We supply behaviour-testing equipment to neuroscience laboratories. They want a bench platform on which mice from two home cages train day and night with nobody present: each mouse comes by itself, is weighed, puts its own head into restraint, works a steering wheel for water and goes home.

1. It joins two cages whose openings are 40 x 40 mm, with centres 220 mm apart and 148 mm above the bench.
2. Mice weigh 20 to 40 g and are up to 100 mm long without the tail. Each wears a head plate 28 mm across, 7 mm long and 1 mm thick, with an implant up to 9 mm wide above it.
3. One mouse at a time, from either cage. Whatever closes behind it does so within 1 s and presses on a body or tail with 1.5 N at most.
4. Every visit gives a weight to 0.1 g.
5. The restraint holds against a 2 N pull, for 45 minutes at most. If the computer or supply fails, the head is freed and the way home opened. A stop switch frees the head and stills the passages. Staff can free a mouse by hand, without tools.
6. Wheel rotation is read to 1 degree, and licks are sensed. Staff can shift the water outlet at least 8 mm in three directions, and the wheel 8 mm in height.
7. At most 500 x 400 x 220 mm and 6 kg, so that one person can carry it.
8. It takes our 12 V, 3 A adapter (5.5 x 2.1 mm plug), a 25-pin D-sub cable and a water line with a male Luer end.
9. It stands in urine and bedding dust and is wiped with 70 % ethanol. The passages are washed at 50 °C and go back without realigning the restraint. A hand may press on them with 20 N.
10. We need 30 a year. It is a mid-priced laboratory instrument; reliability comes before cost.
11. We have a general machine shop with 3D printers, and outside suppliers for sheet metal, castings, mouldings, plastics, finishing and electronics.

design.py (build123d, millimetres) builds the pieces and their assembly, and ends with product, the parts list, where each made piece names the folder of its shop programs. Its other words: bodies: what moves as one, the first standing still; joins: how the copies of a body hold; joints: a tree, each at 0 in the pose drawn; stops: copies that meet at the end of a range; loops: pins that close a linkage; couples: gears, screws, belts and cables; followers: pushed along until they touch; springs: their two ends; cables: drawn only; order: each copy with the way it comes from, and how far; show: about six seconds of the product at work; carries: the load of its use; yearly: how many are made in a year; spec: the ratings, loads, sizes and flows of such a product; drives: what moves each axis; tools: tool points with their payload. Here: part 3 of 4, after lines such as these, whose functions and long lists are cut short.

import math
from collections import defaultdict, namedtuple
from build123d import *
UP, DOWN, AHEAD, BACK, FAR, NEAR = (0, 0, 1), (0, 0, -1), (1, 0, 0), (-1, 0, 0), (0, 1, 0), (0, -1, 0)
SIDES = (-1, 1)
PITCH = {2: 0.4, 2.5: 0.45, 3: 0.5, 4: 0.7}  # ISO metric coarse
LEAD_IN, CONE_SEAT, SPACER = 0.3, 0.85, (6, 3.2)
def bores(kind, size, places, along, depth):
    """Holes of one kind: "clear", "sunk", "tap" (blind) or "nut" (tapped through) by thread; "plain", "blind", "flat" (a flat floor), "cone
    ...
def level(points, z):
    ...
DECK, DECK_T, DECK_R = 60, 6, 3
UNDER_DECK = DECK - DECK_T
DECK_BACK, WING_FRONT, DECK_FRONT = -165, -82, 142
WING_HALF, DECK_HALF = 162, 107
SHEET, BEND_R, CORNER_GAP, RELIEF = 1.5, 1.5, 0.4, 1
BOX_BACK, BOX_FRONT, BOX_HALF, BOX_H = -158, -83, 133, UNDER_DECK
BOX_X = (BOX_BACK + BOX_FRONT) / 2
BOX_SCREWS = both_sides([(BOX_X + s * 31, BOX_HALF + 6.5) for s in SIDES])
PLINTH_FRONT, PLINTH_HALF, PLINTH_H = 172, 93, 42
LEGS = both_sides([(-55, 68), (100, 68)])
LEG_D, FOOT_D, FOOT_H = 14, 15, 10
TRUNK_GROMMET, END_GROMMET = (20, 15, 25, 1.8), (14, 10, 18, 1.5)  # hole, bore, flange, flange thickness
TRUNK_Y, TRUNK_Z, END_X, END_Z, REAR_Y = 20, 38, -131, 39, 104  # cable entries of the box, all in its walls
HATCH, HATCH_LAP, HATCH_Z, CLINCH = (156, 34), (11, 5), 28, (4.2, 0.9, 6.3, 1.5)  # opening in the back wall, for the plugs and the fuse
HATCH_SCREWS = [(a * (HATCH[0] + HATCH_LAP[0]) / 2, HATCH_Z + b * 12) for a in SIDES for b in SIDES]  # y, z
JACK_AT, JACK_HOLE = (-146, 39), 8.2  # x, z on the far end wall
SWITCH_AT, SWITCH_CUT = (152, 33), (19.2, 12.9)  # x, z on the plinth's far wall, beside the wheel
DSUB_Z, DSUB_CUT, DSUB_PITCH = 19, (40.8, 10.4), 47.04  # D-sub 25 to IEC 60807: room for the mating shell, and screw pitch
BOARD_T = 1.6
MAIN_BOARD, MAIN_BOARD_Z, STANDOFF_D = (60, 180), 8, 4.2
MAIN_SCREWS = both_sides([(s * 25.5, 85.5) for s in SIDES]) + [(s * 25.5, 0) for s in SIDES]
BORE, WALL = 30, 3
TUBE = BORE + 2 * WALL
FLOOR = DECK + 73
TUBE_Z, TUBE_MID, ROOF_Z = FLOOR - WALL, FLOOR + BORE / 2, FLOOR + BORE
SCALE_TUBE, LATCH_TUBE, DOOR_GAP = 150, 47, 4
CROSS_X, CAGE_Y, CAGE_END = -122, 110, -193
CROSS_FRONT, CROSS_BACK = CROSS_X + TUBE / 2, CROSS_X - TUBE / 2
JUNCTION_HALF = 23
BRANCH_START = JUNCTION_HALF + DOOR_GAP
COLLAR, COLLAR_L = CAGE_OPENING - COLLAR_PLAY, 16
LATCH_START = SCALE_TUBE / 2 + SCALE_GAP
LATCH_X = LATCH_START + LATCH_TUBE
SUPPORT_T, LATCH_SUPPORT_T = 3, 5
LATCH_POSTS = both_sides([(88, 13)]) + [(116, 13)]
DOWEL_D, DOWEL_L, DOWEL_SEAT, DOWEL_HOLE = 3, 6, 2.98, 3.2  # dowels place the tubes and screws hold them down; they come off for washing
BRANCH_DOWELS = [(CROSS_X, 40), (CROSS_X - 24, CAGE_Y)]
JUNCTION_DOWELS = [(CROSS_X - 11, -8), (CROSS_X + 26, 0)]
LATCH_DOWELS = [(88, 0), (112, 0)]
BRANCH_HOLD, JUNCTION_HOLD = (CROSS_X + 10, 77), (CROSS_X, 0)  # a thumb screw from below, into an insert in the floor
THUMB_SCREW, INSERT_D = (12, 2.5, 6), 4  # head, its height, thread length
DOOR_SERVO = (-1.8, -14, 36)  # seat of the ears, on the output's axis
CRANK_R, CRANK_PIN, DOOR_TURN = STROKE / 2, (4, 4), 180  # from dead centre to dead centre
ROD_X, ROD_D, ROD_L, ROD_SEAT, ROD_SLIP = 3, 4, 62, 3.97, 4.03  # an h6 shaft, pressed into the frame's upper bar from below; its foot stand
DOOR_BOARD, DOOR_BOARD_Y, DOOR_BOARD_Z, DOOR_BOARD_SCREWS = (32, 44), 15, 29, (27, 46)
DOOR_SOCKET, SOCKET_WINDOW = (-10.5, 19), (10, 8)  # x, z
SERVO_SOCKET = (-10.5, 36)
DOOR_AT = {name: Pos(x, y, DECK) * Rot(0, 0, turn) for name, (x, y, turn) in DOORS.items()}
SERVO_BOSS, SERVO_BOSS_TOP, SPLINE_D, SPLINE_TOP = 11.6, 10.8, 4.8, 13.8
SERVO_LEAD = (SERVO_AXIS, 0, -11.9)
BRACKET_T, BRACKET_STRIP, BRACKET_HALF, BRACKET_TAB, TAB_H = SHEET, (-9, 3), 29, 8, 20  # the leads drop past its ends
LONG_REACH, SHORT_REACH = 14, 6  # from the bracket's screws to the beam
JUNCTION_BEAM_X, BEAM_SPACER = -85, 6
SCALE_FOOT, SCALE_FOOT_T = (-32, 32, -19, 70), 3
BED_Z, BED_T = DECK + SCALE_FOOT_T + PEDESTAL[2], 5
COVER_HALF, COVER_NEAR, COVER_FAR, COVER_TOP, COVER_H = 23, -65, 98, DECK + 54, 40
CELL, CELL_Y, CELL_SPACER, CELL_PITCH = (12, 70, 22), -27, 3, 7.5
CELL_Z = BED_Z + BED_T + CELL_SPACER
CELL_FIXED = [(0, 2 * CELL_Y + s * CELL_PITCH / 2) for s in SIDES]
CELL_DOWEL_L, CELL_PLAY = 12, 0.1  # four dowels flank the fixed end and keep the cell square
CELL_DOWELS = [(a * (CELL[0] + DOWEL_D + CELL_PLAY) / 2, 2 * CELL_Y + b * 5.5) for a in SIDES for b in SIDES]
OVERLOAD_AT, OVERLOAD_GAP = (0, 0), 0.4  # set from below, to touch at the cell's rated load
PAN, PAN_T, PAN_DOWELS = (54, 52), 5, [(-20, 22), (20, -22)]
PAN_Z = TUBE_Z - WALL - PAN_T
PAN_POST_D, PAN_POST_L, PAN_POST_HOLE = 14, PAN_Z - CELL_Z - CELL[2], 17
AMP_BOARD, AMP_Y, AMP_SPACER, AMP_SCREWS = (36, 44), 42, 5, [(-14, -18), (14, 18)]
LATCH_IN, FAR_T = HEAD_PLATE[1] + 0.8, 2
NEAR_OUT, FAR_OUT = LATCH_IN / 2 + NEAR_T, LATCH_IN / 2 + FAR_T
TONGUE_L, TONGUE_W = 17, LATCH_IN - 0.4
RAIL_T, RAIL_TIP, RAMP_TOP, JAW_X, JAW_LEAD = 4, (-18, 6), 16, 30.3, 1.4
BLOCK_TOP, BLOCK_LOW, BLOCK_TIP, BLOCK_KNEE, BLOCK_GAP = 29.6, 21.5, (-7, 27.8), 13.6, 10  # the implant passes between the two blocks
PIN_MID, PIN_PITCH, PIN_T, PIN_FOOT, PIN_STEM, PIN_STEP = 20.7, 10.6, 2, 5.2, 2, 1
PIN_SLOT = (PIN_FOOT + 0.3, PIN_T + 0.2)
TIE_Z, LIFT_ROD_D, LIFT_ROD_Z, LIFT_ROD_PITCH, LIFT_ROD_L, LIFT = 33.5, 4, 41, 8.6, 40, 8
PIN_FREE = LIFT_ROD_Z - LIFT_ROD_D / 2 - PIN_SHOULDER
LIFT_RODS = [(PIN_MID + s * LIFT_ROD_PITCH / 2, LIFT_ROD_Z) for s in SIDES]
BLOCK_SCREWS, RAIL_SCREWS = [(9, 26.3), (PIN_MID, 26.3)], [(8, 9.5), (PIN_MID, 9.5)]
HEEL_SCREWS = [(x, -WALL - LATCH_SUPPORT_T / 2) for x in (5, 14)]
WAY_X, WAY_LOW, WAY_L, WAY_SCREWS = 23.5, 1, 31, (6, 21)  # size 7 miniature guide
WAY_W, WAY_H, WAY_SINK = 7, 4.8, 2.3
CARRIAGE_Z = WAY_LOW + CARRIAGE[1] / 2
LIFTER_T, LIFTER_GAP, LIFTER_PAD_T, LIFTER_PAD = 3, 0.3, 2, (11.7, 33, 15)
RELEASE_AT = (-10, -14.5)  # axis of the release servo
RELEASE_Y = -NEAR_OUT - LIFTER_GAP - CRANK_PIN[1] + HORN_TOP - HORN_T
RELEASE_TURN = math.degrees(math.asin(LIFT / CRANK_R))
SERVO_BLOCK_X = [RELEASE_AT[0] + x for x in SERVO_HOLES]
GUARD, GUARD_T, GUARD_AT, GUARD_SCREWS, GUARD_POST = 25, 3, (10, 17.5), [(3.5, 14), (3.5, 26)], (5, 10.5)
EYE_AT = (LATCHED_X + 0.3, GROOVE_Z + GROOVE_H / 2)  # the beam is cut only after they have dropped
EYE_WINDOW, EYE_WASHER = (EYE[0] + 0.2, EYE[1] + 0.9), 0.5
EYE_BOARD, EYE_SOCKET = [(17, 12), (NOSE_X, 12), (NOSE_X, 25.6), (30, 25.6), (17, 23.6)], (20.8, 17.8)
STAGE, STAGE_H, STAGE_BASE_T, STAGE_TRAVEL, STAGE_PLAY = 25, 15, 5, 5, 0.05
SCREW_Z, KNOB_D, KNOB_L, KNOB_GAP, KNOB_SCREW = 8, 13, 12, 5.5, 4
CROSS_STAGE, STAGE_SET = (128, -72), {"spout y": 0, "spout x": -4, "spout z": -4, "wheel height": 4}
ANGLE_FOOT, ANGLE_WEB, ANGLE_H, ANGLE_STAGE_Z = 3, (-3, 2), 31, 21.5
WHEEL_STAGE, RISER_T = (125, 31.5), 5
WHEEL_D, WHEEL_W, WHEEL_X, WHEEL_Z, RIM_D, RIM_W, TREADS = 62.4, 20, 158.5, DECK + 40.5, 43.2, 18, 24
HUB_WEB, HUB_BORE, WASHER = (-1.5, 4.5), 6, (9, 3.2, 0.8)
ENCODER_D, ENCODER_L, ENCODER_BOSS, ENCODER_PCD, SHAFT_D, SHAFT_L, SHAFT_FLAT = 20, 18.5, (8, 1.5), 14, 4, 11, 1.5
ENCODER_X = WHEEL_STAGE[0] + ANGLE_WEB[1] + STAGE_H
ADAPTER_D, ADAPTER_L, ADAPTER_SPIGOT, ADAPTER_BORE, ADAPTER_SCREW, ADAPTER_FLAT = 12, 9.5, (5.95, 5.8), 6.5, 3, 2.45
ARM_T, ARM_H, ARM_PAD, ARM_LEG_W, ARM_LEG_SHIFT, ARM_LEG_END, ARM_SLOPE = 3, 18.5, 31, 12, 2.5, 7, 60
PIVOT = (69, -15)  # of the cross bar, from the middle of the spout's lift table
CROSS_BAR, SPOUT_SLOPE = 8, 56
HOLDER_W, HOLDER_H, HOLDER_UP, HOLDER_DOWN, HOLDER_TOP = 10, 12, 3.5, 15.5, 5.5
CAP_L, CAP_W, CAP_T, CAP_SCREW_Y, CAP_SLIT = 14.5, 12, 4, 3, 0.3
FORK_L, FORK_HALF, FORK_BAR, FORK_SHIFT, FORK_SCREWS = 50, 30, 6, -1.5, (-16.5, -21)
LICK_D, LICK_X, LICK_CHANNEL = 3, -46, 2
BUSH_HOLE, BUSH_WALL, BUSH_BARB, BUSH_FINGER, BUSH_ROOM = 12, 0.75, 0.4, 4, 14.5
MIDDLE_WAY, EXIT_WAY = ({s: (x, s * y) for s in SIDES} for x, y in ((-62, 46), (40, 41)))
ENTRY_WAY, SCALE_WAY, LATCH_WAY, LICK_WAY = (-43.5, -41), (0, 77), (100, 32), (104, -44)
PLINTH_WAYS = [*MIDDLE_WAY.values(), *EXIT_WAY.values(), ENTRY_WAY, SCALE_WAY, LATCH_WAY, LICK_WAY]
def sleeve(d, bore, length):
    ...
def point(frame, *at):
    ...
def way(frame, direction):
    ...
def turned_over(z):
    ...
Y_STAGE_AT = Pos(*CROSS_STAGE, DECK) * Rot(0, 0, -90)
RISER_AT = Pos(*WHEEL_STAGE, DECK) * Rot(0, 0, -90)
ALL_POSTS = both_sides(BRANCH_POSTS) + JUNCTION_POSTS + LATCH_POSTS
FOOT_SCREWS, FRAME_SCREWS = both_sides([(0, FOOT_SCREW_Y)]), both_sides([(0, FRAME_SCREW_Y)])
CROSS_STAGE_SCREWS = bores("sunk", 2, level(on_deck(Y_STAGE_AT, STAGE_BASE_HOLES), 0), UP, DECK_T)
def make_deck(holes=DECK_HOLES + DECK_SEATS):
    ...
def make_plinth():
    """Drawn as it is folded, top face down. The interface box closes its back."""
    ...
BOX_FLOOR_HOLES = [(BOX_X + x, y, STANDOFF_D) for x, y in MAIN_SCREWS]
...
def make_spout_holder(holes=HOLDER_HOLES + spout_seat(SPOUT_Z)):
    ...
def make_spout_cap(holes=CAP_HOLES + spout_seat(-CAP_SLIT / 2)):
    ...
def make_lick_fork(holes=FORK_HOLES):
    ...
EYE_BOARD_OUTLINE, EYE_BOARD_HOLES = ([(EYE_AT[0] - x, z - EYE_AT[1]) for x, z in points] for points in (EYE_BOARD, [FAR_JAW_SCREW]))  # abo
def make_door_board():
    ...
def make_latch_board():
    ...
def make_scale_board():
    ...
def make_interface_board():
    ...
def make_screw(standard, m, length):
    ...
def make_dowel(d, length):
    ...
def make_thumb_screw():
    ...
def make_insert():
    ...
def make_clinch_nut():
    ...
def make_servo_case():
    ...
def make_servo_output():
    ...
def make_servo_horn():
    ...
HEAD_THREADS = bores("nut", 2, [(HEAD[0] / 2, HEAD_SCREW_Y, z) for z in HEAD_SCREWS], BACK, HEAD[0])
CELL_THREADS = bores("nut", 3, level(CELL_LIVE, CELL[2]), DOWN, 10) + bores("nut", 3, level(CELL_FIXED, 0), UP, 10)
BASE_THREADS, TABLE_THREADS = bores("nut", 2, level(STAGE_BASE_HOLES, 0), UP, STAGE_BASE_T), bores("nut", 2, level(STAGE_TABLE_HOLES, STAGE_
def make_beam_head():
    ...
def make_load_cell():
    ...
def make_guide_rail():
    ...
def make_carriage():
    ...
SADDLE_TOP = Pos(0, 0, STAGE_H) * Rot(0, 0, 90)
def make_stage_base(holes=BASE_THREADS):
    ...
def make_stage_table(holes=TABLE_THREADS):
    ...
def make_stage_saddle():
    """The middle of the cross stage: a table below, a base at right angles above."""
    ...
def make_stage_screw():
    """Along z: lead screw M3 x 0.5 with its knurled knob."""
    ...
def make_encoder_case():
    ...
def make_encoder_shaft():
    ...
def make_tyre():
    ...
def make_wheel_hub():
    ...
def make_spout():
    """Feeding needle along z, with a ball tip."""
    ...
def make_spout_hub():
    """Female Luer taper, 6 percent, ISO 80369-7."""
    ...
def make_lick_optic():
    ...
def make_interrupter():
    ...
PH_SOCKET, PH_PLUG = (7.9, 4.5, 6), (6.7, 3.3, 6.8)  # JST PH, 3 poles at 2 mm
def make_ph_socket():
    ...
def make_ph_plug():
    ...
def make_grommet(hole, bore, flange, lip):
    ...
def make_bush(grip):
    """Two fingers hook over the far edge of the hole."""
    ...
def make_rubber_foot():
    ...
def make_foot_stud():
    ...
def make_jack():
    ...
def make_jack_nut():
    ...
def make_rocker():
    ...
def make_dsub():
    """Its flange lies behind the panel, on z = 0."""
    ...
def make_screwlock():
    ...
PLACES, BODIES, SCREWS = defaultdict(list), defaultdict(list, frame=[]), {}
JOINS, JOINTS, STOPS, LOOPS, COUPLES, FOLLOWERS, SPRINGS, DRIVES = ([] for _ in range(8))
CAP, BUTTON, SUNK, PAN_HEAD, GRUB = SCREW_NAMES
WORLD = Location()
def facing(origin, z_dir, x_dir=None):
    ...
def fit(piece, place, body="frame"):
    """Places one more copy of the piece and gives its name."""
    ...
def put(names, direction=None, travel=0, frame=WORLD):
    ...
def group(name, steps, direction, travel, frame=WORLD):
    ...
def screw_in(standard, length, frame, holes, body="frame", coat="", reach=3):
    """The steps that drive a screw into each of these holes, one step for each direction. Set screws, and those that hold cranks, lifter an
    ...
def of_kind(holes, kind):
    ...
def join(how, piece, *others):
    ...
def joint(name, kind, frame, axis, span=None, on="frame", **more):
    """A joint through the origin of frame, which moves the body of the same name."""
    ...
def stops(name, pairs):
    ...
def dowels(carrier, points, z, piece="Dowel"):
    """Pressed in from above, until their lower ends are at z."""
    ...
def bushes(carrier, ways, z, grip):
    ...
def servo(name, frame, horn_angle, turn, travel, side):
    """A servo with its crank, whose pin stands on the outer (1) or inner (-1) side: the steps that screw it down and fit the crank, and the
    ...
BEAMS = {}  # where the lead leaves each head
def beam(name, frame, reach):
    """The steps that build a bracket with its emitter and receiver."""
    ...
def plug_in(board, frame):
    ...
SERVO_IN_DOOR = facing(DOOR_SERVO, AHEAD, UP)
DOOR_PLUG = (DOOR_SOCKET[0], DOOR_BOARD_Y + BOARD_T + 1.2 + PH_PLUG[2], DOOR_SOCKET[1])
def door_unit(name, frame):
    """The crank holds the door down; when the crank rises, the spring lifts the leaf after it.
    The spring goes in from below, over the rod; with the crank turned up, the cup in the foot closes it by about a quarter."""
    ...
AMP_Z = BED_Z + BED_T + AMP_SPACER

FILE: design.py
def weigher():
    foot_at, bed_at, cover_at, pan_at, amp_at = Pos(0, 0, DECK), Pos(0, 0, BED_Z), turned_over(COVER_TOP), Pos(0, 0, PAN_Z), Pos(0, AMP_Y, AMP_Z)
    bed, pan = fit("Scale bed", bed_at), fit("Scale pan", pan_at)
    steps = [
        put(bed), bushes(bed, [SCALE_WAY], BED_Z, BED_T), dowels(bed, CELL_DOWELS, BED_Z, "Cell dowel"), put([fit("Spacer 3", Pos(*p, BED_Z + BED_T)) for p in CELL_FIXED], UP, 5),
        put(fit("Load cell", Pos(0, 0, CELL_Z)), UP, 10), *screw_in(CAP, 16, bed_at, of_kind(BED_HOLES, "clear")),
        *screw_in(GRUB, 8, WORLD, bores("nut", 3, [(*OVERLOAD_AT, CELL_Z - OVERLOAD_GAP - 8)], UP, BED_T)),
        put([fit("Spacer 5", amp_at * Pos(*p, -AMP_SPACER)) for p in AMP_SCREWS], UP, 10), put(fit("Scale board", amp_at), UP, 25),
        *screw_in(BUTTON, 10, amp_at, bores("clear", 3, level(AMP_SCREWS, BOARD_T), DOWN, BOARD_T)),
        put(fit("Scale pedestal", Pos(0, 0, DECK + SCALE_FOOT_T)), DOWN, 10), put(fit("Scale foot", foot_at), DOWN, 10), *screw_in(SUNK, 20, foot_at, of_kind(SCALE_FOOT_HOLES, "sunk")),
        put(fit("Scale cover", cover_at), UP, COVER_H), *screw_in(BUTTON, 6, cover_at, COVER_HOLES, coat="black"),
        put(fit("Pan post", Pos(0, 0, PAN_Z - PAN_POST_L)), UP, 12), put(pan, UP, 10), *screw_in(SUNK, 30, pan_at, of_kind(PAN_HOLES, "sunk")), dowels(pan, PAN_DOWELS, TUBE_Z - DOWEL_L),
    ]
    return group("scale", steps, UP, 80) + screw_in(BUTTON, 8, foot_at, of_kind(SCALE_FOOT_HOLES, "clear"))


def support(piece, holes, points, t=SUPPORT_T):
    """A plate with its dowels, to go on the posts: the steps that build it and those that screw it down."""
    frame = Pos(0, 0, TUBE_Z - t)
    carrier = fit(piece, frame)
    return [put(carrier), dowels(carrier, points, FLOOR - DOWEL_L)], screw_in(SUNK, t + 5, frame, [hole for hole in of_kind(holes, "sunk") if hole.size == 3])


def tube(name, floors, walls, roof, more=(), path=None):
    """Cements a tube, from walls given as (piece, x, y, along, inward), and sets it on its dowels."""
    sides = [fit(piece, facing((x, y, TUBE_MID), inward, along)) for piece, x, y, along, inward in walls]
    join("glue", roof, *sides)
    for floor, count in floors.items():
        join("glue", floor, *sides[:count])
    built, placed = group(name, [put(roof), *[put(side, DOWN, 10) for side in sides], *[put(floor, DOWN, 10) for floor in floors], *more], UP, 50)
    return [built, put(placed["put"]) | {"path": path} if path else placed]


def thumb_screw(floor, at, way_out):
    """The step that sets an insert in a tube's floor, and the one that screws the tube down by it."""
    insert = fit("Insert", facing((*at, TUBE_Z), DOWN))
    join("press", floor, insert)
    return put(insert, DOWN, 6), put(fit("Thumb screw", facing((*at, TUBE_Z - SUPPORT_T), DOWN))) | {"path": [(0, 0, -THUMB_SCREW[2] - 1), way_out]}


def straight_walls(piece, x):
    return [(piece, x, s * TUBE / 2, AHEAD, (0, -s, 0)) for s in SIDES]


def scale_tube():
    floor, roof, flange = fit("Scale tube plate", Pos(0, 0, TUBE_Z)), fit("Scale tube plate", Pos(0, 0, ROOF_Z)), fit("Scale tube flange", Pos(0, 0, TUBE_Z - WALL))
    join("glue", floor, flange)
    return tube("scale tube", {floor: 2}, straight_walls("Scale tube wall", -SCALE_TUBE / 2), roof, [put(flange, DOWN, 10)]) + screw_in(BUTTON, 8, Pos(0, 0, TUBE_Z - WALL), of_kind(FLANGE_HOLES, "clear"))


JUNCTION_BRACKET_AT = Pos(JUNCTION_BEAM_X, 0, TUBE_Z - SUPPORT_T - BEAM_SPACER - BRACKET_T)


def junction():
    built, fixed = support("Junction support", JUNCTION_SUPPORT_HOLES, JUNCTION_DOWELS)
    built += [put([fit("Spacer 6", Pos(*p, TUBE_Z - SUPPORT_T - BEAM_SPACER)) for p in JUNCTION_BEAM_SCREWS], DOWN, 10),
              *group("junction beam", beam("junction", JUNCTION_BRACKET_AT, SHORT_REACH), DOWN, 30),
              *screw_in(BUTTON, 10, JUNCTION_BRACKET_AT, bores("clear", 2.5, level(FRAME_SCREWS, 0), UP, BRACKET_T))]
    walls = [("Junction back wall", CROSS_BACK, -JUNCTION_HALF, FAR, AHEAD), *straight_walls("Junction side wall", CROSS_FRONT - WALL),
             *[("Junction jamb", CROSS_FRONT, s * TUBE / 2, (0, s, 0), BACK) for s in SIDES]]
    floor = fit("Junction floor", Pos(0, 0, TUBE_Z))
    insert, held = thumb_screw(floor, JUNCTION_HOLD, (-60, -18, 0))
    return [*group("junction support", built, UP, 40), *fixed, *tube("junction tube", {floor: 5}, walls, fit("Junction roof", Pos(0, 0, ROOF_Z)), [insert]), held]


def branch(s):
    """The near branch is built from the far one's plates, turned over."""
    def lying(z):
        return Pos(0, 0, z) if s > 0 else turned_over(z + WALL)

    side = "Far" if s > 0 else "Near"
    built, fixed = support(f"{side} support", BRANCH_SUPPORT_HOLES[s], on_side(s, BRANCH_DOWELS))
    walls = [("Branch outer wall", CAGE_END, s * (CAGE_Y + TUBE / 2), AHEAD, (0, -s, 0)), ("Branch inner wall", CAGE_END, s * (CAGE_Y - TUBE / 2), AHEAD, (0, s, 0)),
             ("Branch front wall", CROSS_FRONT, s * BRANCH_START, (0, s, 0), BACK), ("Branch back wall", CROSS_BACK, s * BRANCH_START, (0, s, 0), AHEAD)]
    floor, sill, roof = fit("Branch floor", lying(TUBE_Z)), fit("Cage floor", lying(TUBE_Z)), fit("Branch roof", lying(ROOF_Z))
    collar = fit("Collar", Pos(CAGE_END, s * CAGE_Y, TUBE_MID))
    join("glue", collar, roof, sill)
    insert, held = thumb_screw(floor, *on_side(s, [BRANCH_HOLD]), (50, 0, 0))
    return [*group(f"{side.lower()} support", built, UP, 40), *fixed, *tube(f"{side.lower()} branch", {floor: 4, sill: 2}, walls, roof, [put(collar, BACK, COLLAR_L + 2), insert]), held]


def across(y, x=0, z=0):
    """Where a flat piece of the latch lies: its first face at y, its origin at x, z from the end of the tube's floor."""
    return facing((LATCH_X + x, y, FLOOR + z), NEAR, AHEAD)


RELEASE_SERVO_AT = across(RELEASE_Y, *RELEASE_AT)
EYE_BOARD_Y = FAR_OUT + EYE_WASHER
EYE_SOCKET_AT = facing((LATCH_X + EYE_SOCKET[0] + PH_SOCKET[2] / 2, EYE_BOARD_Y + BOARD_T + PH_SOCKET[1] / 2, FLOOR + EYE_SOCKET[1]), BACK, UP)

def latch():
    """Four pins drop behind the head plate by their own weight; the servo's crank raises the lifter, whose rods take them by their hooks."""
    near_at, far_at, way_at, lifter_at, guard_at = across(-LATCH_IN / 2), across(FAR_OUT), across(-NEAR_OUT, WAY_X, WAY_LOW), across(-NEAR_OUT - LIFTER_GAP), across(-NEAR_OUT - GUARD_POST[1])
    built, fixed = support("Latch support", LATCH_SUPPORT_HOLES, LATCH_DOWELS, LATCH_SUPPORT_T)
    motor, crank, crank_pin = servo("release crank", RELEASE_SERVO_AT, 0, RELEASE_TURN, 40, -1)
    built += [put([fit("Servo block", Pos(LATCH_X + x, RELEASE_Y, TUBE_Z - LATCH_SUPPORT_T)) for x in SERVO_BLOCK_X], DOWN, 5), *screw_in(SUNK, 10, Pos(0, 0, TUBE_Z - LATCH_SUPPORT_T), SERVO_BLOCK_SCREWS), *motor]
    floor, lifter = fit("Latch tube floor", Pos(0, 0, TUBE_Z)), fit("Lifter", lifter_at, "lifter")
    blocks = {-1: fit("Near guide block", across(-BLOCK_GAP / 2)), 1: fit("Far guide block", across(LATCH_IN / 2))}
    rods = [fit("Lift rod", across(FAR_OUT, x, z), "lifter") for x, z in LIFT_RODS]
    join("press", lifter, *rods)
    joint("lifter", "slide", across(-NEAR_OUT - WAY_H, WAY_X, CARRIAGE_Z), FAR, (0, LIFT))
    LOOPS.append({"between": ["lifter", "release crank"], "type": "slot", "at": point(lifter_at, RELEASE_AT[0] + CRANK_R, RELEASE_AT[1], LIFTER_T / 2), "axis": FAR, "along": AHEAD})
    pins = []
    for row, k, rod in zip(("rear", "front"), SIDES, rods):
        for side, s in zip(("near", "far"), SIDES):
            name, place = f"{side} {row} pin", across(s * (LATCH_IN - PIN_SLOT[1]) / 2 + PIN_T / 2, PIN_MID + k * PIN_PITCH / 2)
            pins.append(fit(f"{row.capitalize()} pin", place, name))
            joint(name, "slide", place * Pos(0, BLOCK_TOP, PIN_T / 2), FAR, (0, PIN_FREE))
            stops(name, {0: (pins[-1], blocks[s]), PIN_FREE: (pins[-1], rod)})
            FOLLOWERS.append({"joint": name, "between": [pins[-1], rod], "toward": -1})

    def in_plate(holes, points):
        return [hole for hole in holes if hole.at[:2] in points]

    rail_at, eye_at, tie = across(RAIL_T - LATCH_IN / 2), facing((LATCH_X + EYE_AT[0], EYE_BOARD_Y, FLOOR + EYE_AT[1]), FAR, BACK), (PIN_MID, TIE_Z)
    pcb, eye = fit("Latch board", eye_at), fit("Interrupter", eye_at)
    socket, plug = plug_in(pcb, EYE_SOCKET_AT)
    join("solder", pcb, eye)
    far_cheek = [put(fit("Far side plate", far_at)), put(fit("Far rail", across(LATCH_IN / 2)), NEAR, 10), put(blocks[1], NEAR, 12),
                 *screw_in(CAP, 6, far_at, in_plate(FAR_PLATE_HOLES, RAIL_SCREWS + BLOCK_SCREWS))]
    head = [
        put(fit("Near side plate", near_at)), put(fit("Near rail", rail_at), FAR, 10), *screw_in(SUNK, 6, rail_at, of_kind(NEAR_RAIL_HOLES, "sunk")), *screw_in(PAN_HEAD, 6, near_at, of_kind(NEAR_PLATE_HOLES, "clear")),
        put(blocks[-1], FAR, 10), put(fit("Tie rod", across(LATCH_IN / 2, *tie)), FAR, 10), *screw_in(SUNK, 8, near_at, in_plate(NEAR_PLATE_HOLES, CHEEK_SCREWS)),
        *group("far cheek", far_cheek, FAR, 15), *screw_in(CAP, 6, far_at, in_plate(FAR_PLATE_HOLES, [tie])),
        put(fit("Guide rail", way_at), NEAR, 15), *screw_in(CAP, 5, way_at, bores("clear", 2, [(0, z - WAY_LOW, WAY_H - WAY_SINK) for z in WAY_SCREWS], DOWN, WAY_H)),
        put(fit("Carriage", across(-NEAR_OUT, WAY_X, CARRIAGE_Z), "lifter"), UP, WAY_L + 8),
        put(fit("Nylon washer", eye_at * Pos(*EYE_BOARD_HOLES[0], -EYE_WASHER)), FAR, 10),
        *group("latch sensor", [put(pcb), put(eye, NEAR, 5), put(socket, FAR, 5), put(plug, BACK, 10)], FAR, 15),
        *screw_in(PAN_HEAD, 8, eye_at, bores("clear", 2, level(EYE_BOARD_HOLES, BOARD_T), DOWN, BOARD_T)),
    ]
    way_out = [(0, 0, WALL + 0.2), (RAIL_TIP[0] - TONGUE_L - 2, 0, 0), (0, 0, 50)]  # of the tube, with the latch left as it is
    return [
        *group("latch support", built, UP, 30), *fixed, *group("latch head", head, AHEAD, 50), *screw_in(SUNK, 8, near_at, in_plate(NEAR_PLATE_HOLES, HEEL_SCREWS)), *screw_in(CAP, 6, far_at, in_plate(FAR_PLATE_HOLES, HEEL_SCREWS)),
        put(pins, UP, 25), *group("lifter", [put(lifter), put(rods, FAR, 15)], NEAR, 45), *screw_in(SUNK, 4, lifter_at, of_kind(LIFTER_HOLES, "sunk"), "lifter"), *crank,
        put([fit("Guard post", across(-NEAR_OUT, *p)) for p in GUARD_SCREWS], NEAR, 15), put(fit("Guard", guard_at), NEAR, 10), *screw_in(SUNK, 16, guard_at, GUARD_HOLES, coat="yellow"),
        *tube("latch tube", {floor: 2}, straight_walls("Latch tube wall", LATCH_START), fit("Latch tube roof", Pos(0, 0, ROOF_Z)), path=way_out),
        *screw_in(SUNK, 8, Pos(0, 0, TUBE_Z), of_kind(LATCH_FLOOR_HOLES, "sunk")),
    ]


def stage(name, unit, frame, on, base, moving="table"):
    """One dovetail slide on its base, with the knob toward x: its table and screw, and where the table lies."""
    offset, knob, per_degree = STAGE_SET[name], f"{name} knob", -PITCH[3] / 360
    screw_at, span = frame * facing((0, 0, SCREW_Z), AHEAD), [s * STAGE_TRAVEL - offset for s in SIDES]
    table, screw = fit(f"{unit} {moving}", frame * Pos(offset, 0, 0), name), fit(f"{unit} screw", screw_at, knob)
    joint(name, "slide", frame * Pos(offset, 0, SCREW_Z), AHEAD, span, on, holds_by=[screw, table])
    joint(knob, "hinge", screw_at, UP, sorted(v / per_degree for v in span), on)
    stops(name, {value: (table, base) for value in span})
    COUPLES.append({"follows": name, "drive": knob, "ratio": per_degree, "between": [table, screw], "unit": True})
    return [table, screw], frame * Pos(offset, 0, 0)


def lift_stage(name, angle_at, on):
    frame = angle_at * facing((0, ANGLE_WEB[1], ANGLE_STAGE_Z), FAR, UP)
    base = fit("Lift stage base", frame, on)
    return [base, *stage(name, "Lift stage", frame, on, base)[0]]


ENCODER_FACE = facing((ENCODER_X, 0, WHEEL_Z), AHEAD, FAR)


def wheel():
    """The steps that fit the encoder on its stage, and those that fit the wheel."""
    angle_at, lifted = RISER_AT * Pos(0, 0, RISER_T), "wheel height"
    parts = lift_stage(lifted, angle_at, "frame")
    plate_at, hub_at = ENCODER_FACE * Pos(-ENCODER_AT[0], -ENCODER_AT[1], 0), facing((WHEEL_X, 0, WHEEL_Z), AHEAD, FAR)
    adapter_at, washer_at = hub_at * Pos(0, 0, HUB_WEB[0] - ADAPTER_L), hub_at * Pos(0, 0, HUB_WEB[1])
    joint("wheel", "hinge", ENCODER_FACE, UP, on=lifted, holds_by="hand")  # it turns freely under the mouse's paws
    tyre, hub = fit("Tyre", hub_at, "wheel"), fit("Wheel hub", hub_at, "wheel")
    encoder = [put(fit("Encoder plate", plate_at, lifted)), put([fit("Encoder case", ENCODER_FACE, lifted), fit("Encoder shaft", ENCODER_FACE, "wheel")], BACK, 15),
               *screw_in(CAP, 6, plate_at, ENCODER_SCREWS, lifted), put(fit("Wheel adapter", adapter_at, "wheel"), AHEAD, 10), *screw_in(GRUB, 4, adapter_at, bores("nut", 3, [(0, SHAFT_FLAT + 4, ADAPTER_SCREW)], NEAR, 4), "wheel")]
    mount = [put(fit("Riser", RISER_AT), UP, 10), put(fit("Stage angle", angle_at), UP, 10), *screw_in(SUNK, 12, angle_at, ANGLE_FOOT_HOLES),
             put(parts, AHEAD, 20), *screw_in(SUNK, 8, angle_at, ANGLE_WEB_HOLES), *group("encoder", encoder, AHEAD, 30), *screw_in(CAP, 8, plate_at, TABLE_SCREWS, lifted)]
    return mount, [put([tyre, hub], AHEAD, 30), put(fit("Washer", washer_at, "wheel"), AHEAD, 10), *screw_in(BUTTON, 6, washer_at, bores("clear", 3, [(0, 0, WASHER[2])], DOWN, WASHER[2]), "wheel")]


SPOUT_TABLE = (CROSS_STAGE[0] + STAGE_SET["spout x"], CROSS_STAGE[1] + ANGLE_WEB[1] + STAGE_H, DECK + 2 * STAGE_H + ANGLE_STAGE_Z + STAGE_SET["spout z"])
ARM_AT = facing(SPOUT_TABLE, NEAR, AHEAD) * Pos(0, 0, -ARM_T)
BAR_AT, HOLDER_AT = (Pos(SPOUT_TABLE[0] + PIVOT[0], 0, SPOUT_TABLE[2] + PIVOT[1]) * Rot(0, slope, 0) for slope in (ARM_SLOPE, SPOUT_SLOPE))
FORK_AT = BAR_AT * Pos(-CROSS_BAR / 2, 0, FORK_SHIFT)


def spout():
    """The steps that fit the cross stage, and those that fit the lift stage with the arm."""
    base = fit("Cross stage base", Y_STAGE_AT)
    lower, saddle_at = stage("spout y", "Cross stage", Y_STAGE_AT, "frame", base, "saddle")
    upper, table_at = stage("spout x", "Cross stage", saddle_at * SADDLE_TOP, "spout y", lower[0])
    angle_at = table_at * Pos(0, 0, STAGE_H)
    parts = lift_stage("spout z", angle_at, "spout x")
    body, cap_at, spout_at = "spout z", HOLDER_AT * Pos(0, 0, HOLDER_TOP + CAP_SLIT), HOLDER_AT * facing((0, 0, SPOUT_Z), AHEAD)
    fork, optics = fit("Lick fork", FORK_AT, body), [fit(piece, FORK_AT * facing((LICK_X, s * FORK_HALF, 0), (0, -s, 0)), body) for piece, s in zip(("Lick emitter", "Lick receiver"), SIDES)]
    holder, cap, needle, hub = fit("Spout holder", HOLDER_AT, body), fit("Spout cap", cap_at, body), fit("Spout", spout_at, body), fit("Spout hub", spout_at, body)
    join("glue", needle, hub)
    join("glue", fork, *optics)
    join("clamp", needle, holder, cap)
    arm = [
        put(parts), put(fit("Spout arm", ARM_AT, body), FAR, 10), *screw_in(CAP, 8, ARM_AT, ARM_TABLE_SCREWS, body),
        put(fit("Cross bar", BAR_AT, body), FAR, 10), *screw_in(BUTTON, 10, ARM_AT, ARM_PIVOT_SCREW, body),
        *group("lick sensor", [put(fork), *[put(optic, (0, s, 0), 10) for optic, s in zip(optics, SIDES)]], BACK, 15, BAR_AT), *screw_in(CAP, 12, FORK_AT, FORK_SCREW_HOLES, body, coat="black"),
        put(holder, FAR, 15), *screw_in(CAP, 16, HOLDER_AT, HOLDER_PIVOT_SCREW, body),
        put([needle, hub], UP, 15, HOLDER_AT), put(cap, UP, 10, HOLDER_AT), *screw_in(SUNK, 8, cap_at, CAP_HOLES, body, coat="black"),
    ]
    return ([put([base, *lower, *upper], UP, 40), *screw_in(SUNK, 10, Pos(0, 0, UNDER_DECK), CROSS_STAGE_SCREWS)],
            [put(fit("Stage angle", angle_at, "spout x"), UP, 10), *screw_in(SUNK, 8, angle_at, ANGLE_FOOT_HOLES, "spout x", coat="black"),
             *group("spout", arm, UP, 100), *screw_in(SUNK, 8, angle_at, ANGLE_WEB_HOLES, "spout x", coat="black")])


MAIN_BOARD_AT = Pos(BOX_X, 0, MAIN_BOARD_Z)
JACK_PLACE, SWITCH_PLACE, DSUB_PLACE = (facing((x, y, z), FAR, AHEAD) for (x, z), y in ((JACK_AT, BOX_HALF), (SWITCH_AT, PLINTH_HALF), ((BOX_X, DSUB_Z), BOX_HALF - SHEET)))


def interface_box():
    """The leads are plugged in through the hatch, once the box is on."""
    box, hatch_at = fit("Interface box", WORLD), facing((BOX_BACK, 0, HATCH_Z), BACK, NEAR)
    standoffs = [fit("Clinch standoff", Pos(x, y, 0)) for x, y, _ in BOX_FLOOR_HOLES]
    nuts = [fit("Clinch nut", facing((BOX_BACK + SHEET, y, z), AHEAD)) for y, z in HATCH_SCREWS]
    join("press", box, *standoffs, *nuts)  # clinched: the sheet flows into their grooves
    steps = [
        put(box), put(standoffs, DOWN, 10), put(nuts, AHEAD, 5),
        put(fit("Interface board", MAIN_BOARD_AT), UP, BOX_H), *screw_in(BUTTON, 6, MAIN_BOARD_AT, bores("clear", 3, level(MAIN_SCREWS, BOARD_T), DOWN, BOARD_T)),
        put([fit("Trunk grommet", facing((BOX_FRONT, y, z), AHEAD)) for y, z, _ in BOX_FRONT_HOLES], AHEAD, 8),
        *[put(fit("End grommet", facing((END_X, s * BOX_HALF, END_Z), (0, s, 0))), (0, s, 0), 8) for s in SIDES],
        put([fit("End grommet", facing((BOX_BACK, s * REAR_Y, END_Z), BACK)) for s in SIDES], BACK, 8),
        put(fit("Supply socket", JACK_PLACE), FAR, 15), put(fit("Socket nut", JACK_PLACE * Pos(0, 0, -SHEET - 2)), NEAR, 14),
        put(fit("Computer socket", DSUB_PLACE)) | {"path": [(0, -25, 0), (0, 0, BOX_H)]}, put([fit("Screwlock", DSUB_PLACE * Pos(s * DSUB_PITCH / 2, 0, SHEET)) for s in SIDES], FAR, 10),
    ]
    return [*group("interface", steps, DOWN, 60), *screw_in(BUTTON, 6, WORLD, bores("clear", 3, level(BOX_SCREWS, BOX_H - SHEET), UP, SHEET), coat="black", reach=BOX_H),
            put(fit("Hatch", hatch_at), BACK, 15), *screw_in(BUTTON, 6, hatch_at, HATCH_HOLES, coat="black")]


def platform():
    """Places every copy, and gives the order of assembly."""
    (cross_stage, spout_arm), (wheel_stage, wheel_itself) = spout(), wheel()
    deck, posts = fit("Deck", Pos(0, 0, UNDER_DECK)), [fit("Latch post" if p in LATCH_POSTS else "Post", Pos(*p, DECK)) for p in ALL_POSTS]
    plinth, rocker = fit("Plinth", turned_over(UNDER_DECK)), fit("Stop switch", SWITCH_PLACE)
    join("snap", rocker, plinth)
    feet = [put([fit(piece, Pos(*p, FOOT_H)) for piece in ("Foot stud", "Rubber foot")], DOWN, 15) for p in LEGS]
    return [
        put(deck), bushes(deck, PLINTH_WAYS, UNDER_DECK, DECK_T), *cross_stage, *wheel_stage, put(posts, UP, 10),
        put(plinth, DOWN, 10), put([fit("Leg", Pos(*p, 0) * turned_over(UNDER_DECK - SHEET)) for p in LEGS], DOWN, 10), *feet, put(rocker, FAR, 20),
        *weigher(), *[step for name, frame in DOOR_AT.items() for step in door_unit(name, frame)],
        *junction(), *branch(-1), *branch(1), *latch(), *scale_tube(), *wheel_itself, *spout_arm, *interface_box(),
    ]


ORDER = platform()

# ================================================================ wiring
CABLES, SOCKETS, TAKEN = [], {}, defaultdict(int)  # sockets of the interface board: x, y, series, poles
DOOR_LEAD, SENSOR_LEAD, THIN_LEAD, POWER_LEAD = 2.5, 2, 1.2, 1.8
PLUG_H = {"ZH": 5.6, "PH": 8, "XH": 9.8, "VH": 16.5}  # JST series: height of the plug in its socket
SERVO_PLUG, SENSOR_PLUG, EMITTER_PLUG, DIODE_PLUG, DATA_PLUG = ("PH", 3), ("ZH", 3), ("PH", 2), ("ZH", 2), ("PH", 4)  # series, poles: leads that are wired differently can't be swapped
CELL_PLUG, SUPPLY_PLUG, STOP_PLUG = ("PH", 5), ("VH", 2), ("XH", 2)
FRONT_ROW, BACK_ROW, SOCKET_PITCH = 8, -22, 7
DRIP_LOOP = 14  # every lead hangs so far below its grommet before it enters the box
SUPPLY_SOCKET, STOP_SOCKET, RIBBON_SOCKET = (BACK_ROW - 1, 71, *SUPPLY_PLUG), (22, 68, *STOP_PLUG), (0, 82)
AMP_SOCKETS = {"cell": (1, -17, *CELL_PLUG), "lead": (0, 17, *DATA_PLUG)}


def lead(d, points, finish="black rubber"):
    """Points are (place, direction), with the body after them where it isn't the frame."""
    CABLES.append({"d": d, "finish": finish, "through": [[p[2] if len(p) > 2 else "frame", p[0], p[1]] for p in points]})


def lane(opening, bore):
    """The next free place round the inside of an opening that several leads share."""
    r = bore / 2 - DOOR_LEAD / 2 - 0.7
    turn = TAKEN[opening] * 2 * math.asin(min(1, (DOOR_LEAD + 0.3) / 2 / r))
    TAKEN[opening] += 1
    return r * math.cos(turn), r * math.sin(turn)


def down_through(hole):
    u, v = lane(hole, BUSH_HOLE - 2 * BUSH_WALL)
    return [((hole[0] + u, hole[1] + v, z), DOWN) for z in (DECK + 2, UNDER_DECK - 3)]


def socket_top(socket, aside=0):
    x, y, series, _ = socket
    return (BOX_X + x + aside, y, MAIN_BOARD_Z + BOARD_T + PLUG_H[series]), DOWN


def trunk(start):
    """From above start, along the inside of the plinth, and in by the grommet on that side."""
    s = 1 if start[1] > 0 else -1
    u, v = lane(("trunk", s), TRUNK_GROMMET[1])
    y, z = s * TRUNK_Y + u, TRUNK_Z + v
    here, there = Vector(*start, z - DRIP_LOOP), Vector(BOX_FRONT + DRIP_LOOP, y, z - DRIP_LOOP)
    return [(tuple((here + there) / 2), tuple((there - here).normalized())), *[((x, y, z), BACK) for x in (BOX_FRONT + 3, BOX_FRONT - 4)]]


def by_plinth(name, d, plug, start, hole):
    """Down through the deck, and by the trunk to the front row of sockets."""
    s = 1 if hole[1] > 0 else -1
    SOCKETS[name] = (FRONT_ROW, s * SOCKET_PITCH * (1 + TAKEN["trunk", s]), *plug)
    lead(d, [*start, *down_through(hole), *trunk(hole), socket_top(SOCKETS[name])])


def by_back(name, d, plug, start, y):
    """Over the deck's back edge, and in by a grommet of the back wall to the back row of sockets."""
    s = 1 if y > 0 else -1
    SOCKETS[name], x = (BACK_ROW, y, *plug), DECK_BACK - 8 - 3 * TAKEN["back", s]
    u, v = lane(("back", s), END_GROMMET[1])
    loop = [((x, s * (REAR_Y - 24), DECK), DOWN), ((x, s * (REAR_Y - 11), END_Z - DRIP_LOOP), (0, s, 0))]
    entry = [((BOX_BACK + k, s * REAR_Y + u, END_Z + v), AHEAD) for k in (-2, 4)]
    lead(d, [*start, *loop, *entry, ((BOX_BACK + 16, s * (REAR_Y - 14), END_Z + v), (0, -s, 0)), socket_top(SOCKETS[name])])


def by_end(name, d, plug, start, y):
    """Over the edge of the deck's wing, and in by a grommet of the end wall to the back row of sockets."""
    s = 1 if y > 0 else -1
    SOCKETS[name], x = (BACK_ROW, y, *plug), END_X + 1.6 * SIDES[TAKEN["end", s]]
    TAKEN["end", s] += 1
    loop = [((x, s * (WING_HALF + 3), DECK), DOWN), ((x, s * (WING_HALF - 8), END_Z - DRIP_LOOP), (0, -s, 0))]
    lead(d, [*start, *loop, *[((x, s * (BOX_HALF + k), END_Z), (0, -s, 0)) for k in (2, -4)], socket_top(SOCKETS[name])])


def wiring():
    def door(name):
        return f"{name} door", DOOR_LEAD, SERVO_PLUG, [(point(DOOR_AT[name], *DOOR_PLUG), way(DOOR_AT[name], FAR))]

    def head(unit, pick, axis):
        name = pick((name for name in BEAMS if name.startswith(unit)), key=lambda name: BEAMS[name][axis])
        return name, SENSOR_LEAD, EMITTER_PLUG if "emitter" in name else SENSOR_PLUG, [(BEAMS[name], DOWN)]

    for frame in DOOR_AT.values():  # each servo's own lead, to the back of its board
        socket = (SERVO_SOCKET[0], DOOR_BOARD_Y - PLUG_H["PH"], SERVO_SOCKET[1])
        corners = [(point(SERVO_IN_DOOR, *SERVO_LEAD), UP), ((-13.7, -3, DOOR_SERVO[2] + 7), DOWN), (socket, FAR)]
        lead(THIN_LEAD, [(point(frame, *p), way(frame, heading)) for p, heading in corners], "red plastic")
    for s, side, outer, inner in ((-1, "near", min, max), (1, "far", max, min)):
        by_plinth(*head("entry", outer, 1), MIDDLE_WAY[s])
        by_plinth(*head("junction", outer, 1), MIDDLE_WAY[s])
        by_plinth(*head(f"{side} branch", max, 0), MIDDLE_WAY[s])
        by_plinth(*head("exit", outer, 1), EXIT_WAY[s])
        by_back(*head(f"{side} cage", inner, 1), s * 52)
        by_back(*head(f"{side} branch", min, 0), s * 14)
        by_end(*head(f"{side} cage", outer, 1), s * 61)
    by_plinth(*door("exit"), EXIT_WAY[1])
    by_plinth(*door("entry"), ENTRY_WAY)
    by_plinth(*door("far branch"), MIDDLE_WAY[1])
    by_back(*door("near branch"), -23)
    by_end(*door("near cage"), -70)
    name, d, plug, start = door("far cage")
    by_back(name, d, plug, start + [((CROSS_BACK, CAGE_Y - 36, DECK + DOOR_SOCKET[1]), BACK)], 43)
    cell_plug, amp_plug = ((x, AMP_Y + y, AMP_Z + BOARD_T + PLUG_H[series]) for x, y, series, _ in AMP_SOCKETS.values())
    lead(SENSOR_LEAD, [((CELL[0] / 2, 2 * CELL_Y + 4, CELL_Z + CELL[2] / 2), AHEAD), ((16, -35, CELL_Z + 14), FAR), ((14, 5, COVER_TOP - 7), FAR), (cell_plug, DOWN)])
    by_plinth("scale", DOOR_LEAD, DATA_PLUG, [(amp_plug, UP), ((*SCALE_WAY, amp_plug[2]), DOWN)], SCALE_WAY)
    servo_end = point(RELEASE_SERVO_AT, *SERVO_LEAD)
    by_plinth("release", THIN_LEAD, SERVO_PLUG, [(servo_end, AHEAD), ((servo_end[0], 20, servo_end[2] + 2), BACK)], LATCH_WAY)
    by_plinth("latch", DOOR_LEAD, SENSOR_PLUG, [(point(EYE_SOCKET_AT, 0, 0, PLUG_H["PH"]), BACK), ((LATCH_WAY[0] + 4, LATCH_WAY[1] + 2, FLOOR - 15), DOWN)], LATCH_WAY)
    by_plinth("wheel", DOOR_LEAD, DATA_PLUG, [((ENCODER_X - ENCODER_L, 0, WHEEL_Z), BACK, "wheel height")], LATCH_WAY)
    for name, s, plug in (("lick emitter", -1, DIODE_PLUG), ("lick receiver", 1, SENSOR_PLUG)):  # in the fork's channels, under the cross bar and behind the arm
        y, z, under = s * (FORK_HALF - FORK_BAR / 2), LICK_CHANNEL / 2 - FORK_BAR / 2, -8.5 - s
        start = [(point(FORK_AT, x, y, z), way(FORK_AT, AHEAD), "spout z") for x in (LICK_X + 0.5, -20)]
        start += [(point(FORK_AT, 4, v, under), NEAR, "spout z") for v in (y - 10, -38)]
        start += [((SPOUT_TABLE[0] + x, SPOUT_TABLE[1] + 7, SPOUT_TABLE[2] + s), BACK, "spout z") for x in (40, 5)]
        by_plinth(name, THIN_LEAD, plug, start, LICK_WAY)
    for s, colour in zip(SIDES, ("red", "black")):
        lead(POWER_LEAD, [(point(JACK_PLACE, 2 * s, 0, -13), NEAR), socket_top(SUPPLY_SOCKET, 2 * s)], f"{colour} plastic")
        terminal = point(SWITCH_PLACE, 2 * s, 0, -17.1)
        start = [(terminal, NEAR), ((terminal[0] - 25, terminal[1] - 25, terminal[2]), BACK)]
        lead(POWER_LEAD, [*start, *trunk(start[-1][0][:2]), socket_top(STOP_SOCKET, 1.25 * s)], "red plastic")
    ribbon_end = (BOX_X, RIBBON_SOCKET[1], MAIN_BOARD_Z + BOARD_T + 12)
    lead(1, [(point(DSUB_PLACE, 0, 0, -9), NEAR), ((BOX_X, ribbon_end[1] + 12, ribbon_end[2] + 11), NEAR), (ribbon_end, DOWN)], "grey plastic")


wiring()


def copies(piece, shape):
    return [place * shape for place in PLACES[piece]]


def screws(piece):
    return copies(piece, make_screw(*SCREWS[piece]))


if __name__ == "__main__":
    assembly = Compound(children=[
        *copies("Deck", make_deck()),  # Deck
        *copies("Plinth", make_plinth()),  # Plinth
        *copies("Interface box", make_interface_box()),  # Interface box
        *copies("Hatch", make_hatch()),  # Hatch
        *copies("Leg", make_leg()),  # Leg
        *copies("Post", make_post()),  # Post
        *copies("Latch post", make_latch_post()),  # Latch post
        *copies("Door foot", make_door_foot()),  # Door foot
        *copies("Door frame", make_door_frame()),  # Door frame
        *copies("Door sleeve", make_door_sleeve()),  # Door sleeve
        *copies("Door lid", make_door_lid()),  # Door lid
        *copies("Door slider", make_door_slider()),  # Door slider
        *copies("Door spring", make_door_spring()),  # Door spring
        *copies("Spring cup", make_spring_cup()),  # Spring cup
        *copies("Leaf", make_leaf()),  # Leaf
        *copies("Leaf guide", make_leaf_guide()),  # Leaf guide
        *copies("Crank pin", make_crank_pin()),  # Crank pin
        *copies("Long beam bracket", make_long_beam_bracket()),  # Long beam bracket
        *copies("Short beam bracket", make_short_beam_bracket()),  # Short beam bracket
        *copies("Scale tube plate", make_scale_tube_plate()),  # Scale tube plate
        *copies("Scale tube wall", make_scale_tube_wall()),  # Scale tube wall
        *copies("Scale tube flange", make_scale_tube_flange()),  # Scale tube flange
        *copies("Latch tube floor", make_latch_tube_floor()),  # Latch tube floor
        *copies("Latch tube roof", make_latch_tube_roof()),  # Latch tube roof
        *copies("Latch tube wall", make_latch_tube_wall()),  # Latch tube wall
        *copies("Junction floor", make_junction_floor()),  # Junction floor
        *copies("Junction roof", make_junction_roof()),  # Junction roof
        *copies("Junction back wall", make_junction_back_wall()),  # Junction back wall
        *copies("Junction side wall", make_junction_side_wall()),  # Junction side wall
        *copies("Junction jamb", make_junction_jamb()),  # Junction jamb
        *copies("Branch floor", make_branch_floor()),  # Branch floor
        *copies("Branch roof", make_branch_roof()),  # Branch roof
        *copies("Cage floor", make_cage_floor()),  # Cage floor
        *copies("Branch front wall", make_branch_front_wall()),  # Branch front wall
        *copies("Branch back wall", make_branch_back_wall()),  # Branch back wall
        *copies("Branch outer wall", make_branch_outer_wall()),  # Branch outer wall
        *copies("Branch inner wall", make_branch_inner_wall()),  # Branch inner wall
        *copies("Collar", make_collar()),  # Collar
        *copies("Near support", make_near_support()),  # Near support
        *copies("Far support", make_far_support()),  # Far support
        *copies("Junction support", make_junction_support()),  # Junction support

        *copies("Latch support", make_latch_support()),  # Latch support
        *copies("Scale foot", make_scale_foot()),  # Scale foot
        *copies("Scale pedestal", make_scale_pedestal()),  # Scale pedestal
        *copies("Scale bed", make_scale_bed()),  # Scale bed
        *copies("Scale cover", make_scale_cover()),  # Scale cover
        *copies("Scale pan", make_scale_pan()),  # Scale pan
        *copies("Pan post", make_pan_post()),  # Pan post
        *copies("End stop", make_end_stop()),  # End stop
        *copies("Near side plate", make_near_side_plate()),  # Near side plate
        *copies("Far side plate", make_far_side_plate()),  # Far side plate
        *copies("Near rail", make_near_rail()),  # Near rail
        *copies("Far rail", make_far_rail()),  # Far rail
        *copies("Near guide block", make_near_guide_block()),  # Near guide block
        *copies("Far guide block", make_far_guide_block()),  # Far guide block
        *copies("Rear pin", make_rear_pin()),  # Rear pin
        *copies("Front pin", make_front_pin()),  # Front pin
        *copies("Tie rod", make_tie_rod()),  # Tie rod
        *copies("Lifter", make_lifter()),  # Lifter
        *copies("Servo block", make_servo_block()),  # Servo block
        *copies("Guard post", make_guard_post()),  # Guard post
        *copies("Guard", make_guard()),  # Guard
        *copies("Riser", make_riser()),  # Riser
        *copies("Stage angle", make_stage_angle()),  # Stage angle
        *copies("Encoder plate", make_encoder_plate()),  # Encoder plate
        *copies("Wheel adapter", make_wheel_adapter()),  # Wheel adapter
        *copies("Spout arm", make_spout_arm()),  # Spout arm
        *copies("Cross bar", make_cross_bar()),  # Cross bar
        *copies("Spout holder", make_spout_holder()),  # Spout holder
        *copies("Spout cap", make_spout_cap()),  # Spout cap
        *copies("Lick fork", make_lick_fork()),  # Lick fork
        *copies("Door board", make_door_board()),  # Door board
        *copies("Latch board", make_latch_board()),  # Latch board
        *copies("Scale board", make_scale_board()),  # Scale board
        *copies("Interface board", make_interface_board()),  # Interface board
        *copies("Guide rod", make_dowel(ROD_D, ROD_L)),  # Guide rod
        *copies("Dowel", make_dowel(DOWEL_D, DOWEL_L)),  # Dowel
        *copies("Cell dowel", make_dowel(DOWEL_D, CELL_DOWEL_L)),  # Cell dowel
        *copies("Thumb screw", make_thumb_screw()),  # Thumb screw
        *copies("Insert", make_insert()),  # Insert
        *copies("Lift rod", make_dowel(LIFT_ROD_D, LIFT_ROD_L)),  # Lift rod
        *copies("Servo case", make_servo_case()),  # Servo case
        *copies("Servo output", make_servo_output()),  # Servo output
        *copies("Servo horn", make_servo_horn()),  # Servo horn
        *copies("Beam emitter", make_beam_head()),  # Beam emitter
        *copies("Beam receiver", make_beam_head()),  # Beam receiver
        *copies("PH socket", make_ph_socket()),  # PH socket
        *copies("PH plug", make_ph_plug()),  # PH plug
        *copies("Load cell", make_load_cell()),  # Load cell
        *copies("Guide rail", make_guide_rail()),  # Guide rail
        *copies("Carriage", make_carriage()),  # Carriage
        *copies("Interrupter", make_interrupter()),  # Interrupter
        *copies("Cross stage base", make_stage_base()),  # Cross stage base
        *copies("Cross stage saddle", make_stage_saddle()),  # Cross stage saddle
        *copies("Cross stage table", make_stage_table()),  # Cross stage table
        *copies("Cross stage screw", make_stage_screw()),  # Cross stage screw
        *copies("Lift stage base", make_stage_base()),  # Lift stage base
        *copies("Lift stage table", make_stage_table()),  # Lift stage table
        *copies("Lift stage screw", make_stage_screw()),  # Lift stage screw
        *copies("Encoder case", make_encoder_case()),  # Encoder case
        *copies("Encoder shaft", make_encoder_shaft()),  # Encoder shaft
        *copies("Tyre", make_tyre()),  # Tyre
        *copies("Wheel hub", make_wheel_hub()),  # Wheel hub
        *copies("Washer", sleeve(*WASHER)),  # Washer
        *copies("Spout", make_spout()),  # Spout
        *copies("Spout hub", make_spout_hub()),  # Spout hub
        *copies("Lick emitter", make_lick_optic()),  # Lick emitter
        *copies("Lick receiver", make_lick_optic()),  # Lick receiver
        *copies("Spacer 3", sleeve(*SPACER, CELL_SPACER)),  # Spacer 3
        *copies("Spacer 5", sleeve(*SPACER, AMP_SPACER)),  # Spacer 5
        *copies("Spacer 6", sleeve(*SPACER, BEAM_SPACER)),  # Spacer 6
        *copies("Nylon washer", sleeve(4, 2.2, EYE_WASHER)),  # Nylon washer
        *copies("Clinch nut", make_clinch_nut()),  # Clinch nut
        *copies("Clinch standoff", sleeve(STANDOFF_D, 3, MAIN_BOARD_Z)),  # Clinch standoff
        *copies("Trunk grommet", make_grommet(*TRUNK_GROMMET)),  # Trunk grommet
        *copies("End grommet", make_grommet(*END_GROMMET)),  # End grommet
        *copies("Cable bush 5", make_bush(BED_T)),  # Cable bush 5
        *copies("Cable bush 6", make_bush(DECK_T)),  # Cable bush 6
        *copies("Foot stud", make_foot_stud()),  # Foot stud
        *copies("Rubber foot", make_rubber_foot()),  # Rubber foot
        *copies("Supply socket", make_jack()),  # Supply socket
        *copies("Socket nut", make_jack_nut()),  # Socket nut
        *copies("Stop switch", make_rocker()),  # Stop switch
        *copies("Computer socket", make_dsub()),  # Computer socket
        *copies("Screwlock", make_screwlock()),  # Screwlock
        *screws("Black button screw M2.5x6"),  # Black button screw M2.5x6
        *screws("Black button screw M3x6"),  # Black button screw M3x6
        *screws("Black cap screw M2x12"),  # Black cap screw M2x12
        *screws("Black countersunk screw M2x8"),  # Black countersunk screw M2x8
        *screws("Button screw M2.5x6"),  # Button screw M2.5x6
        *screws("Button screw M2.5x8"),  # Button screw M2.5x8
        *screws("Button screw M2.5x10"),  # Button screw M2.5x10
        *screws("Button screw M2.5x12"),  # Button screw M2.5x12
        *screws("Button screw M3x6"),  # Button screw M3x6
        *screws("Button screw M3x8"),  # Button screw M3x8
        *screws("Button screw M3x10"),  # Button screw M3x10
        *screws("Cap screw M2x5"),  # Cap screw M2x5
        *screws("Cap screw M2x6"),  # Cap screw M2x6
        *screws("Cap screw M2x8"),  # Cap screw M2x8
        *screws("Cap screw M2.5x6"),  # Cap screw M2.5x6
        *screws("Cap screw M3x16"),  # Cap screw M3x16
        *screws("Countersunk screw M2x4"),  # Countersunk screw M2x4
        *screws("Countersunk screw M2x6"),  # Countersunk screw M2x6
        *screws("Countersunk screw M2x8"),  # Countersunk screw M2x8
        *screws("Countersunk screw M2x10"),  # Countersunk screw M2x10
        *screws("Countersunk screw M2x12"),  # Countersunk screw M2x12
        *screws("Yellow countersunk screw M2x16"),  # Yellow countersunk screw M2x16
        *screws("Countersunk screw M3x8"),  # Countersunk screw M3x8
        *screws("Countersunk screw M3x10"),  # Countersunk screw M3x10
        *screws("Countersunk screw M3x20"),  # Countersunk screw M3x20
        *screws("Countersunk screw M3x30"),  # Countersunk screw M3x30
        *screws("Pan screw M2x5"),  # Pan screw M2x5
        *screws("Pan screw M2x6"),  # Pan screw M2x6
        *screws("Pan screw M2x8"),  # Pan screw M2x8
        *screws("Set screw M3x3"),  # Set screw M3x3
        *screws("Set screw M3x4"),  # Set screw M3x4
        *screws("Set screw M3x8"),  # Set screw M3x8
    ])


# ================================================================ what it is made of
AL, STEEL, BLACK = "aluminium 6061-T6", "stainless steel 304", "black anodised"
MADE = {  # material and finish: pieces
    (AL, BLACK): ["Deck", "Door lid", "Scale pedestal", "Scale bed", "Pan post", "Riser", "Stage angle", "Spout cap", "Lick fork"],
    (AL, "anodised aluminium"): ["Leg", "Door frame", "Near support", "Far support", "Junction support", "Latch support", "Scale foot", "Scale pan", "Lifter", "Servo block", "Guard post",
                                 "Encoder plate", "Wheel adapter", "Spout arm", "Cross bar", "Spout holder", "End stop"],
    ("aluminium 6063-T6", BLACK): ["Door sleeve"],
    ("aluminium 5052-H32", BLACK): ["Interface box", "Hatch", "Scale cover"],
    ("aluminium 5052-H32", "#c8c8c8 paint"): ["Plinth"],
    (STEEL, "stainless steel"): ["Door foot", "Long beam bracket", "Short beam bracket", "Near side plate", "Far side plate", "Rear pin", "Front pin"],
    ("stainless spring steel 301", "stainless steel"): ["Door spring"],
    ("stainless steel 303", "stainless steel"): ["Post", "Latch post", "Tie rod", "Spring cup"],
    ("brass C360", "brass"): ["Crank pin"],
    ("acetal (POM)", "white plastic"): ["Door slider", "Leaf guide", "Near rail", "Far rail", "Near guide block", "Far guide block"],
    ("PVC", "clear"): ["Leaf"],
    ("PVC", "clear #7fbccb plastic"): ["Scale tube plate", "Scale tube wall", "Scale tube flange", "Latch tube floor", "Latch tube roof", "Latch tube wall", "Junction floor", "Junction roof", "Junction back wall",
                                       "Junction side wall", "Junction jamb", "Branch floor", "Branch roof", "Cage floor", "Branch front wall", "Branch back wall", "Branch outer wall", "Branch inner wall"],
    ("PVC", "clear #777777 plastic"): ["Collar"],
    ("acetal (POM)", "#f7dc50 plastic"): ["Guard"],
    ("FR4", "green plastic"): ["Door board", "Scale board", "Interface board"],
    ("FR4", "brown plastic"): ["Latch board"],
}


def thread(d, start, end, male=False, pitch=None):
    return {"male": male, "d": d, "pitch": pitch or PITCH[d], "from": start, "to": end}


def threads(holes):
    return [thread(hole.size, hole.at, tuple(Vector(hole.at) + Vector(hole.along) * hole.depth)) for hole in holes if hole.kind in ("tap", "nut")]


def bought(name, material, finish, grams, tapped=()):
    return {"bought": name, "material": material, "finish": finish, "grams": grams} | ({"threads": list(tapped)} if tapped else {})


def stage_parts(unit, name):
    return {f"{unit} base": bought(name, "aluminium", BLACK, 11, threads(BASE_THREADS)), f"{unit} table": bought(name, "aluminium", BLACK, 13, threads(TABLE_THREADS)),
            f"{unit} screw": bought(name, "stainless steel", "stainless steel", 7)}


SERVO, GUIDE_WAY = "micro servo 13 g with metal gears and a 16.5 mm horn, 180 degrees, 0.18 N m, 5 V 0.8 A", "profile rail and carriage miniature 7, standard, 31 long, 0.98 kN"
ENCODER, TOY_WHEEL = "optical rotary encoder 20 mm, 1000 pulses, 5 V, 4 mm shaft in ball bearings", "toy wheel 62.4 x 20 with rubber tyre"
XY_STAGE = "dovetail XY stage 25 x 25, travel 10, lead screws M3 x 0.5"
NEEDLE, RUBBER_FOOT = "feeding needle 17 G x 90, ball tip, Luer hub", "rubber foot with stud 15 x 10, M4 x 10, 9 kg"
SCREW_COATS = {"Black": "blackened steel", "Yellow": "#e8cf55 zinc"}
PIECES = {piece: {"folder": piece.lower().replace(" ", "_"), "material": material, "finish": finish} for (material, finish), pieces in MADE.items() for piece in pieces}
PIECES |= {piece: {"bought": f"{standard} M{m}x{length}", "finish": SCREW_COATS.get(piece.split()[0], "stainless steel")} for piece, (standard, m, length) in SCREWS.items()}
PIECES |= {f"Spacer {length}": bought(f"aluminium round spacer M3 x {length}, plain, outside 6", "aluminium", "plain aluminium", 0.055 * length) for length in (CELL_SPACER, AMP_SPACER, BEAM_SPACER)}
PIECES |= {f"Cable bush {grip}": bought(f"snap-in cable bush for a {BUSH_HOLE} mm hole in {grip} mm plate, nylon", "PA6", "black plastic", 0.25) for grip in (BED_T, DECK_T)}
PIECES |= {
    "Guide rod": bought(f"ground linear shaft {ROD_D} h6 x {ROD_L}, stainless, cut to length and chamfered", "stainless steel", "stainless steel", 6.1),
    "Dowel": {"bought": f"ISO2338 {DOWEL_D}x{DOWEL_L}", "finish": "stainless steel"},
    "Cell dowel": {"bought": f"ISO2338 {DOWEL_D}x{CELL_DOWEL_L}", "finish": "stainless steel"},
    "Thumb screw": bought("knurled thumb screw M3 x 6, low, head 12 x 2.5", "stainless steel 303", "stainless steel", 2.4, [thread(3, (0, 0, 0), (0, 0, -THUMB_SCREW[2]), male=True)]),
    "Insert": {"bought": f"INSERT M3x{WALL}"},
    "Lift rod": {"bought": f"ISO2338 {LIFT_ROD_D}x{LIFT_ROD_L}", "finish": "stainless steel"},
    "Servo case": bought(SERVO, "pa6, glass-filled", "black plastic", 12.7),
    "Servo output": bought(SERVO, "brass", "brass", 0.69, [thread(2, (0, 0, SPLINE_TOP), (0, 0, SPLINE_TOP - 5))]),
    "Servo horn": bought(SERVO, "pom", "white plastic", 0.4),
    "Beam emitter": bought("infrared through-beam emitter 5 V 20 mA, with lead", "PBT", "black plastic", 3, threads(HEAD_THREADS)),
    "Beam receiver": bought("infrared through-beam receiver 5 V, open collector, with lead", "PBT", "black plastic", 3, threads(HEAD_THREADS)),
    "PH socket": bought("JST PH socket, 3 poles, 2 A", "PA66", "white plastic", 0.15),
    "PH plug": bought("JST PH plug, 3 poles, 2 A", "PA66", "white plastic", 0.15),
    "Load cell": bought("single-point load cell 300 g, 70 x 12 x 22, 1 kOhm bridge", "aluminium", "plain aluminium", 30, threads(CELL_THREADS)),
